**Product brief: vented universal rack shelf, 1U**

**Who needs it**
- Installers of audio, video and network racks. They have small devices without rack ears and nowhere tidy to fix them.

**What it must do**
- Carry two half-rack devices, each 222.25 mm wide, side by side, faces flush with the shelf's front.
- Hold devices by their own base threads (4-40, 6-32, M3, M4) in layouts we can't know beforehand, with no drilling on site.
- Take these common layouts, centred in either half, with screw heads flush underneath:
  - two 4-40 threads, front left and rear right, 94.2 × 36.8 mm or 205.2 × 113.0 mm apart, the first 18.6 mm behind the face
  - four 6-32 threads, 72.8 × 40.6 mm apart, the first pair 56.1 mm behind the face
- Let devices slide on from front or rear and overhang the rear.
- Let air rise through: at least 30 % of the floor open.

**Rack interface (EIA-310 / IEC 60297, 19 inch)**
- Front posts only; there is nothing to fix to at the rear.
- Panel 482.6 mm wide, one unit (44.45 mm) high.
- Opening between posts at least 450 mm.
- Screws 10-32 or M6, on 465.1 × 31.75 mm centres.

**Targets**
- Load: 11.3 kg static, spread over the floor or over a half-rack width in the middle, centred no further back than mid-depth. No permanent set.
- Floor sag under that load: 1 mm at most.
- Depth: 155 mm at most, to keep clear of cabling.
- Mass: 1 kg at most.
- One person swaps it from the front with a screwdriver, moving no neighbour.

**Conditions**
- Dry indoor rooms; bare-handed fitting; black, corrosion-protected finish.

**Volume and maker**
- 3,000 a year.
- We are a general metalwork and enclosure firm with cutting, forming, welding, machining and finishing, plus outside suppliers of castings, mouldings, extrusions and fasteners.

**Design reasoning**

**What the rack leaves us**

Two devices need 444.5 mm and the posts stand 450 mm apart. That leaves 5.5 mm for two side walls, their coating, the devices' play and the fit in the rack. This width settles more of the design than the load does.

The full load is 11.3 × 9.81 = 111 N. It does two things:

- It bends the floor across a 444.8 mm span.
- It tips the shelf about its front fixings. At mid-depth the moment is 111 × 69.85 = 7.75 N·m. Over the 31.75 mm between screws, that pulls each lower screw with 7,750 / (2 × 31.75) ≈ 122 N.

**Hanging a floor from two posts**

| Layout | Result |
|---|---|
| Full-width front panel with a floor folded back | Covers the device faces |
| Floor tray with separate side brackets lapped on | Four sheets of 1.5 mm across the width: 444.8 + 6 = 450.8 mm; won't enter the rack |
| One blank: floor, two walls folded up, ears folded out from the walls | One thickness each side, open front and rear; chosen |

The walls stand the full 43.65 mm, which is one unit less 0.8 mm. Behind each ear, 38 mm of wall height remains above the corner relief. Its bending stress is 3,875 / (2 × 38² / 6) ≈ 8 MPa, so the walls are not the problem.

The ear works harder. The lower screw pulls 9 mm outside the wall's middle. If half of the ear's 38 mm joint with the wall resists, the stress is 122 × 9 / (19 × 2² / 6) ≈ 87 MPa.

**The floor: strength not yet shown, not stiff enough**

The weakest section runs front to back through a column of paired slots. Three 20 mm slots and eight crosswise slots of 5 mm are cut there, which leaves 139.7 − 60 − 40 ≈ 40 mm of steel. The worst load sits on a half-rack width in the middle. With free ends the moment is about 55.5 × (222.4 − 55.6) ≈ 9,260 N·mm, and in 2 mm sheet the stress is 9,260 / (40 × 2² / 6) ≈ 350 MPa. The walls restrain the ends somewhat, so I estimate a peak near 315 MPa, still to be tested.

Sag is worse. Even an unpierced 2 mm floor with rigidly clamped ends would sag 111 × 444.8³ / (384 × 210,000 × 93) ≈ 1.3 mm. For the pierced floor I estimate 4 mm with an even load, and about 6.5 mm with a limp load in the middle.

| Way to stiffen or lighten | Result |
|---|---|
| 1.5 mm sheet | Peak rises to 315 × (2 / 1.5)² ≈ 560 MPa; yields |
| 2 mm flat | Fits; 315 of 355 MPa by estimate; misses the sag target |
| 2.5 mm flat | Still about 2 mm of sag; 449.8 mm wide before 0.16 mm of coat, so no usable clearance; about 1.02 kg before coating |
| 3 mm flat | 450.8 mm wide; won't enter |
| Lips turned up, front and rear | Block sliding on and overhang |
| Lips turned down | Enter the unit below |

So the 2 mm floor can't stay as it is: it must sit higher, with lips turned down front and rear inside the unit's own height. Their depth has to be worked out for 1 mm of sag at the worst load, and the devices lose that much headroom. Those nearly a unit high will no longer fit, so the heights to be carried must be settled first. The steel is S355MC, with 355 MPa yield. A 235 MPa mild steel would yield at the estimated peak. S355MC also takes the 1.6 mm inside bend radius either way of the grain.

**Openings for threads nobody has measured**

A crosswise slot absorbs an unknown spacing in width, and a front-to-back slot absorbs one in depth. Each half of the floor therefore has 17 rows of crosswise slots and round holes at 7.62 mm pitch, crossed by three columns of paired front-to-back slots. A solid strip about 11 mm wide separates the halves.

- Slots are 5 mm wide, for M4. Screws smaller than 6-32 take a washer.
- Slots are 21.8, 20 or 12 mm long. The longest stand at 23.8 mm pitch, which leaves a 2 mm web, one sheet thickness.
- Plain holes are 4.3 mm, for 4-40, 6-32 and M3.

The known layouts, and others screwed down at opposite corners, get countersunk holes, 44 in all: 3.3 mm for 4-40 and 4.8 mm for 6-32. Their 82° cones open to 5.7 and 7.1 mm on the underside, so flat heads sink in. Where a cone crowds the pattern, neighbouring openings move aside by 1 to 1.3 mm.

The larger 4-40 layout also sets the depth. Its rear thread lies 18.6 + 113 = 131.6 mm back, so a 139.7 mm floor leaves about 5 mm behind the cone.

**Ears that forgive the posts**

Each ear has two horizontal ovals, 10 × 7 mm. Their middles stand 1 mm outside the nominal screw centres, to keep metal between oval and bend. M6 still passes where the posts' holes stand 1.6 mm closer together. The ears' outer corners are rounded 1 mm for the hands.

At each front corner the floor bend and the ear bend would meet. A notch and a 2 mm slit, reaching 5.6 mm up the wall, keep them apart.

**Making 380 openings, 3,000 times a year**

A dedicated piercing die would need hundreds of punches, too much tooling for this volume. A laser has to trace every opening. A turret press makes each one with a stroke of a standard-shaped tool.

| Piece and step | Material or process | What it asks of the shape |
|---|---|---|
| Shelf: stock | S355MC sheet, 2 mm | One thickness throughout |
| Shelf: openings and outline | Turret punching, countersinks coined first | Few tool sizes; webs about one thickness; cones no deeper than 1.5 mm (they are 1.4 and 1.3) |
| Shelf: flattening | Roller levelling and brushing | Done before folding, as the dense pattern bows the sheet |
| Shelf: folds | Press brake, ears then walls | One radius; corner reliefs |
| Shelf: edges | Belt linishing, front and rear | Straight edges |
| Shelf: finish | Black powder coat, about 80 µm | Room for the coat in holes and widths |
| Spacer strips, four in the box | Black polycarbonate, bought with adhesive tape on one face | 8 × 125 mm, to reach past both threads of the larger 4-40 layout, 113 mm apart; 1.6 mm thick with the tape |

The ovals end only 2.55 mm from the ear's bend radius, so the ears are folded over a narrow 8 mm die. Its opening clears the ovals by about 0.4 mm.

**From blank to rack**

Nothing is joined, and only the spacer strips are bought in. The device decides where they lie, so they come loose and the model below shows the shelf alone. Rack screws come with the rack.

1. Punch, level, fold, linish and coat the shelf.
2. Check the ears on a rack gauge and a screw in a countersink, then pack the shelf with its four spacer strips.
3. On site, screw the devices down from below. For a full-width base with square lower edges, first stick two spacer strips to the floor, front to back beside the openings its screws will use, and take screws 1.6 mm longer.
4. Slide the shelf between the posts until the ears bear, then fit four screws.

To swap it, unplug the devices, support the floor, remove the four screws and draw the shelf forward. Two ledges on the front posts, reaching back past mid-depth so that the shelf can't tip, must carry it loaded until both hands hold it; how they fasten behind the ears, fit under the floor and let the rear lip pass has to be worked out.

**Check against the brief**

| Target | Verdict |
|---|---|
| Rack interface | Met in size: 482.6 × 43.65 mm; ovals pass M6 on 465.1 × 31.75 mm; coated walls about 449 mm wide in 450, where a sharp post edge can hold the ears 0.35 mm off |
| Two half-rack devices | Not shown in width: 444.8 mm between walls, 444.64 coated, leaves 0.14 mm over 444.5, which the scatter of two folds can use up; the fold tolerance has to be worked out, and the play enlarged from the 1 mm left outside the walls. Height to be checked above the raised floor. Full-width bases with square lower edges would ride about 1 mm up the inside bends; the spacer strips, 1.6 mm thick, the height of the bend, lift them clear beside the screws and cost as much headroom |
| Slide on, overhang | Met: nothing stands across the floor front or rear, nor will it with the lips turned down; the spacer strips lie front to back |
| Known layouts, flush heads | Met as drawn: countersunk holes for all three, set out from the shelf's front so that the faces lie flush; the 5.7 and 7.1 mm cones match the largest 4-40 and 6-32 flat heads |
| Unknown layouts | To be tested on a range of devices, with the spacer strips where the base needs them |
| Open floor, 30 % | Met as drawn: 22,600 / 62,100 mm² ≈ 36.4 %, or about 21,600 mm² once coated; a spacer strip hides at most 17 rows × 5 × 8 = 680 mm², so all four leave 21,600 − 2,720 = 18,880 mm² ≈ 30.4 %, wherever they lie |
| 11.3 kg without set | Not shown: estimated peak 315 MPa against 355, and 350 with free ends; to be worked out again with the lips, slot ends included, then tested |
| Sag, 1 mm | **Missed**: about 4 mm, 6.5 at worst |
| Depth, 155 mm | Met: 139.7 mm |
| Mass, 1 kg | Met as drawn: 104 cm³ × 7.85 = 0.82 kg, 0.84 coated, 0.85 with the spacer strips; to be worked out again with the lips |
| Front swap by one person | **Missed**: not safe yet with the full 11.3 kg held in one hand; to be tested once the ledges carry it; the screws are not captive. Moving no neighbour isn't shown: sag and hanging screw heads can catch the unit below, so the raised floor must clear both. Nor is unplugging from the front: the cable slack for it has to be worked out |
| Bare-handed fitting | To be tested: front and rear edges linished, ear corners rounded |
| Black, protected finish | Met: powder coated all over |

Weak spots as drawn:

- From about 2 kg spread evenly, or 1.4 kg in the middle, the floor closes the 0.8 mm gap to a full-height unit below. Heavier loads need room underneath.
- Screw heads in the slots and plain holes hang below the floor, further than the 0.8 mm gap, so they too need room underneath. Only the countersunk ones are flush.
- At a few countersink mouths the web narrows to about 1.5 mm.
- In a 450 mm opening, a sharp post edge meets the ear's bend radius 0.35 mm before the ear lies flat; whether the screws can close that gap, which a wider shelf enlarges, without bending the ear for good has to be worked out.
- The coat insulates, so earthing relies on toothed washers under the rack screws.

Still to be drawn, as the model below has none of it:

- Floor height and lips: no release without them.
- Ledges for the swap: no release without them.
- Wider play between the walls: no release without it.

design.py (build123d, millimetres) builds the pieces and their assembly, and ends with product, the parts list, where each made piece names the folder of its shop programs. Its other words: bodies: what moves as one, the first standing still; order: each copy with the way it comes from, and how far; stands: false if it is held, hung or bolted down; mounted: what a wall, door or bench holds; carries: the load of its use; yearly: how many are made in a year; spec: the ratings, loads, sizes and flows of such a product; tools: tool points with their payload.

FILE: design.py
"""1U vented universal rack shelf: floor, walls and ears folded from one punched steel blank."""
from build123d import *

# Sheet
MATERIAL = "structural steel S355"
GRADE = "S355MC, EN 10149-2, pickled"   # as ordered: cold-forming sheet, which bends at 0.8 T either way of the grain
T = 2
BEND_R = 1.6                # inside
BEND = BEND_R + T           # outside

# Rack face: EIA-310, 19 inch, 1U
PANEL_W = 482.6
HEIGHT = 43.65
RACK_HOLES_X = 465.1
RACK_HOLES_Z = 31.75
EAR_SLOT_L, EAR_SLOT_W = 10, 7          # for 10-32 or M6 rack screws
EAR_SLOT_X = RACK_HOLES_X / 2 + 1       # away from the bend; M6 still passes where the posts stand 1.6 closer
EAR_R = 1                   # outer corners, where hands hold the shelf

# Tray
HALF_RACK, PLAY = 222.25, 0.3           # two half-rack devices stand side by side between the coated walls
WIDTH = 2 * HALF_RACK + PLAY + 2 * T    # over the walls; the posts stand 450 apart
DEPTH = 139.7
CORNER_R = 3                # upper rear corner of a wall
NOTCH_X = WIDTH / 2 - BEND - T          # the floor's front edge ends a punch's width from the ear
RELIEF_W = T                # slit between the ear's bend and the wall's, which deepens the notch
RELIEF_Z = BEND + RELIEF_W  # its round end

# Floor: two like fields, each of three blocks with bays of slots between them
FIELD_X = 111.1
ROW_Y, ROW_PITCH = 8.9, 7.62
BLOCK_PITCH = 89
HOLE_X = 14.4               # round holes, each side of a block's middle
PAIR_X = 4.8                # front-to-back slots, likewise
SLOT_PITCH = 23.8
HOLE_D = 4.3                # clears 4-40, 6-32 and M3
SLOT_W = 5                  # clears M4 and No. 10; smaller screws than 6-32 take a washer
SHORT_L = 12
LONG_L = SLOT_PITCH - T     # leaves a web of one thickness
BLOCK_L = 20                # in the blocks, either way: webs of one thickness and more

# One field, rear row first:  o hole   = long slot   - short slot   < > short slot at the left or right end
# H pair of front-to-back slots   h the same, the right one short   . solid
PATTERN = ["o = o  > =  o > o  = >  o - .",
           "  .   = = =   .   = = =   .  ",
           "o H o  = =  o h o  = =  o H o",
           "  .   > . =   .   > = .   .  ",
           "o = .  = .  o . o  . =  . = o",
           "  -   = < =   -   = > =   -  ",
           "o = o  = =  o = o  = =  o = o",
           "  .   = = =   .   = = =   .  ",
           "o H o  = =  o H o  = =  o H o",
           "  .   = < =   .   = . =   .  ",
           ". - o  > .  o . o  . >  o - .",
           "  -   > = =   .   = = .   -  ",
           "o = o  = =  o = o  = =  o = o",
           "  .   = = =   .   = = =   .  ",
           ". H o  < =  o h o  = <  o H o",
           "  .   = . =   .   > = .   .  ",
           "o = o  = =  o = o  = =  o = o"]
BLOCKS = [-BLOCK_PITCH, 0, BLOCK_PITCH]
BAYS = [-BLOCK_PITCH / 2, BLOCK_PITCH / 2]
EVEN_COLUMNS = sorted([x + i * HOLE_X for x in BLOCKS for i in (-1, 0, 1)]
                      + [x + i * SLOT_PITCH / 2 for x in BAYS for i in (-1, 1)])
ODD_COLUMNS = sorted(BLOCKS + [x + i * SLOT_PITCH for x in BAYS for i in (-1, 0, 1)])

# Openings that stand off their column, {(row from the front, column): shift}
LEFT_SHIFTS = {(6, 5): -1, (6, 7): 1, (16, 5): -1, (16, 8): -1.3}   # one thickness from a countersink
RIGHT_SHIFTS = LEFT_SHIFTS | {(14, 3): -1, (14, 4): 1, (14, 8): -1, (14, 9): 1, (16, 3): -1, (16, 9): 1}
FIELDS = {-FIELD_X: LEFT_SHIFTS, FIELD_X: RIGHT_SHIFTS}

# Device holes in a field, for bases that are screwed down at opposite corners
DEVICE_X, DEVICE_PITCH = 102.6, 55.5
LEFT_CORNERS = [-DEVICE_X + i * DEVICE_PITCH for i in range(4)]
RIGHT_CORNERS = [-x for x in LEFT_CORNERS]
LEFT_ROWS, RIGHT_ROWS = (18.6, 108.3), (55.4, 131.6)
SMALL_HOLES = ([(x, y) for x in LEFT_CORNERS for y in LEFT_ROWS]
               + [(x, y) for x in RIGHT_CORNERS for y in RIGHT_ROWS]
               + [(x, RIGHT_ROWS[0]) for x in LEFT_CORNERS[::2]])
PLAIN_HOLES = [(x, y) for x in (-74, 2.2, 73.2) for y in (48, 105)]
LARGE_HOLES = [(x, y) for x in (-36.4, 36.4) for y in (56.1, 96.7)]
SMALL_D, LARGE_D = 3.3, 4.8
CONE = 82                               # ASME B18.6.3 flat heads, sunk into the underside
SMALL_SINK_D, LARGE_SINK_D = 5.7, 7.1   # for 4-40 and 6-32


def in_both_fields(points):
    return [(field + x, y) for field in FIELDS for x, y in points]


def floor_openings():
    """The centres of the floor's round holes, and of its slots by (length, angle)."""
    holes, slots = in_both_fields(PLAIN_HOLES), {}
    for field, shifts in FIELDS.items():
        for row, line in enumerate(reversed(PATTERN)):
            y = ROW_Y + row * ROW_PITCH
            for column, (sign, x) in enumerate(zip(line.split(), ODD_COLUMNS if row % 2 else EVEN_COLUMNS)):
                length = BLOCK_L if x in BLOCKS else LONG_L
                x += field + shifts.get((row, column), 0)
                if sign == "o":
                    holes.append((x, y))
                elif sign == "=":
                    slots.setdefault((length, 0), []).append((x, y))
                elif sign in "<->":
                    end = "<->".index(sign) - 1
                    slots.setdefault((SHORT_L, 0), []).append((x + end * (length - SHORT_L) / 2, y))
                elif sign in "Hh":
                    right = length if sign == "H" else SHORT_L
                    slots.setdefault((length, 90), []).append((x - PAIR_X, y))
                    slots.setdefault((right, 90), []).append((x + PAIR_X, y + (length - right) / 2))
    return holes, slots


HOLES, SLOTS = floor_openings()
COUNTERSINKS = [(SMALL_D, SMALL_SINK_D, in_both_fields(SMALL_HOLES)),
                (LARGE_D, LARGE_SINK_D, in_both_fields(LARGE_HOLES))]


def make_shelf():
    corner = (Align.MIN, Align.MIN)
    with BuildPart() as shelf:
        # right half of the floor, with its wall
        with BuildSketch(Plane.XZ) as section:
            Rectangle(WIDTH / 2, HEIGHT, align=corner)
            fillet(section.vertices().group_by(Axis.X)[-1].sort_by(Axis.Y)[0], BEND)
            with Locations((0, T)):
                Rectangle(WIDTH / 2 - T, HEIGHT, align=corner, mode=Mode.SUBTRACT)
            fillet(section.vertices().sort_by_distance((WIDTH / 2 - T, T, 0))[0], BEND_R)
        extrude(amount=-DEPTH)
        fillet(shelf.edges().filter_by(Axis.X).group_by(Axis.Z)[-1].sort_by(Axis.Y)[-1], CORNER_R)

        # corner notch and bend relief
        with BuildSketch(Plane.YZ.offset(NOTCH_X)):
            Rectangle(BEND, HEIGHT, align=corner)
            with Locations((BEND + RELIEF_W / 2, 0)):
                SlotOverall(2 * RELIEF_Z, RELIEF_W, rotation=90)
        extrude(amount=WIDTH / 2 - NOTCH_X, mode=Mode.SUBTRACT)

        # ear
        with BuildSketch():
            with Locations((WIDTH / 2 + BEND_R, BEND)):
                Circle(BEND)
                Circle(BEND_R, mode=Mode.SUBTRACT)
                Rectangle(BEND, BEND, align=(Align.MAX, Align.MAX), mode=Mode.INTERSECT)
            with Locations((WIDTH / 2 + BEND_R, 0)):
                Rectangle((PANEL_W - WIDTH) / 2 - BEND_R, T, align=corner)
        extrude(amount=HEIGHT)
        fillet(shelf.edges().filter_by(Axis.Y).group_by(Axis.X)[-1], EAR_R)
        with BuildSketch(Plane.XZ):
            with Locations((EAR_SLOT_X, HEIGHT / 2)), GridLocations(0, RACK_HOLES_Z, 1, 2):
                SlotOverall(EAR_SLOT_L, EAR_SLOT_W)
        extrude(amount=-T, mode=Mode.SUBTRACT)
        mirror(about=Plane.YZ)

        # vent and mounting pattern
        with BuildSketch():
            with Locations(HOLES):
                Circle(HOLE_D / 2)
            for (length, angle), centres in SLOTS.items():
                with Locations(centres):
                    SlotOverall(length, SLOT_W, rotation=angle)
        extrude(amount=T, mode=Mode.SUBTRACT)
        for hole_d, sink_d, centres in COUNTERSINKS:
            with Locations(centres), Locations(Rot(X=180)):
                CounterSinkHole(hole_d / 2, sink_d / 2, depth=T, counter_sink_angle=CONE)
    return shelf.part


if __name__ == "__main__":
    shelf = make_shelf()
    assembly = Compound(children=[
        Location((0, 0, 0)) * shelf,  # Shelf-1
    ])

RATED_KG = 11.3             # static; the flat floor then sags 4 mm, so above 2 kg it wants room below
product = {
    "name": "1U vented universal rack shelf",
    "yearly": 3000,
    "pieces": {"Shelf": {"folder": "shelf", "material": MATERIAL, "grade": GRADE,
                         "finish": "#30383d paint"}},  # black powder coat
    "bodies": {"frame": ["Shelf-1"]},
    "order": [{"put": ["Shelf-1"]}],
    "stands": False,
    # The rack's four screws bring toothed washers, which cut through the coat and earth the shelf.
    "mounted": ["Shelf-1"],  # held only at its ears
    "carries": [{"on": ["Shelf-1"], "newtons": round(RATED_KG * 9.81)}],
    "spec": {"size": [PANEL_W, DEPTH, HEIGHT], "grams": 840, "rated_kg": RATED_KG,
             "mates": [["Shelf-1", "rack 19 1U"]],
             "swap": {"pull": [0, -1, 0], "grip": "Shelf-1", "tools": True}},
}
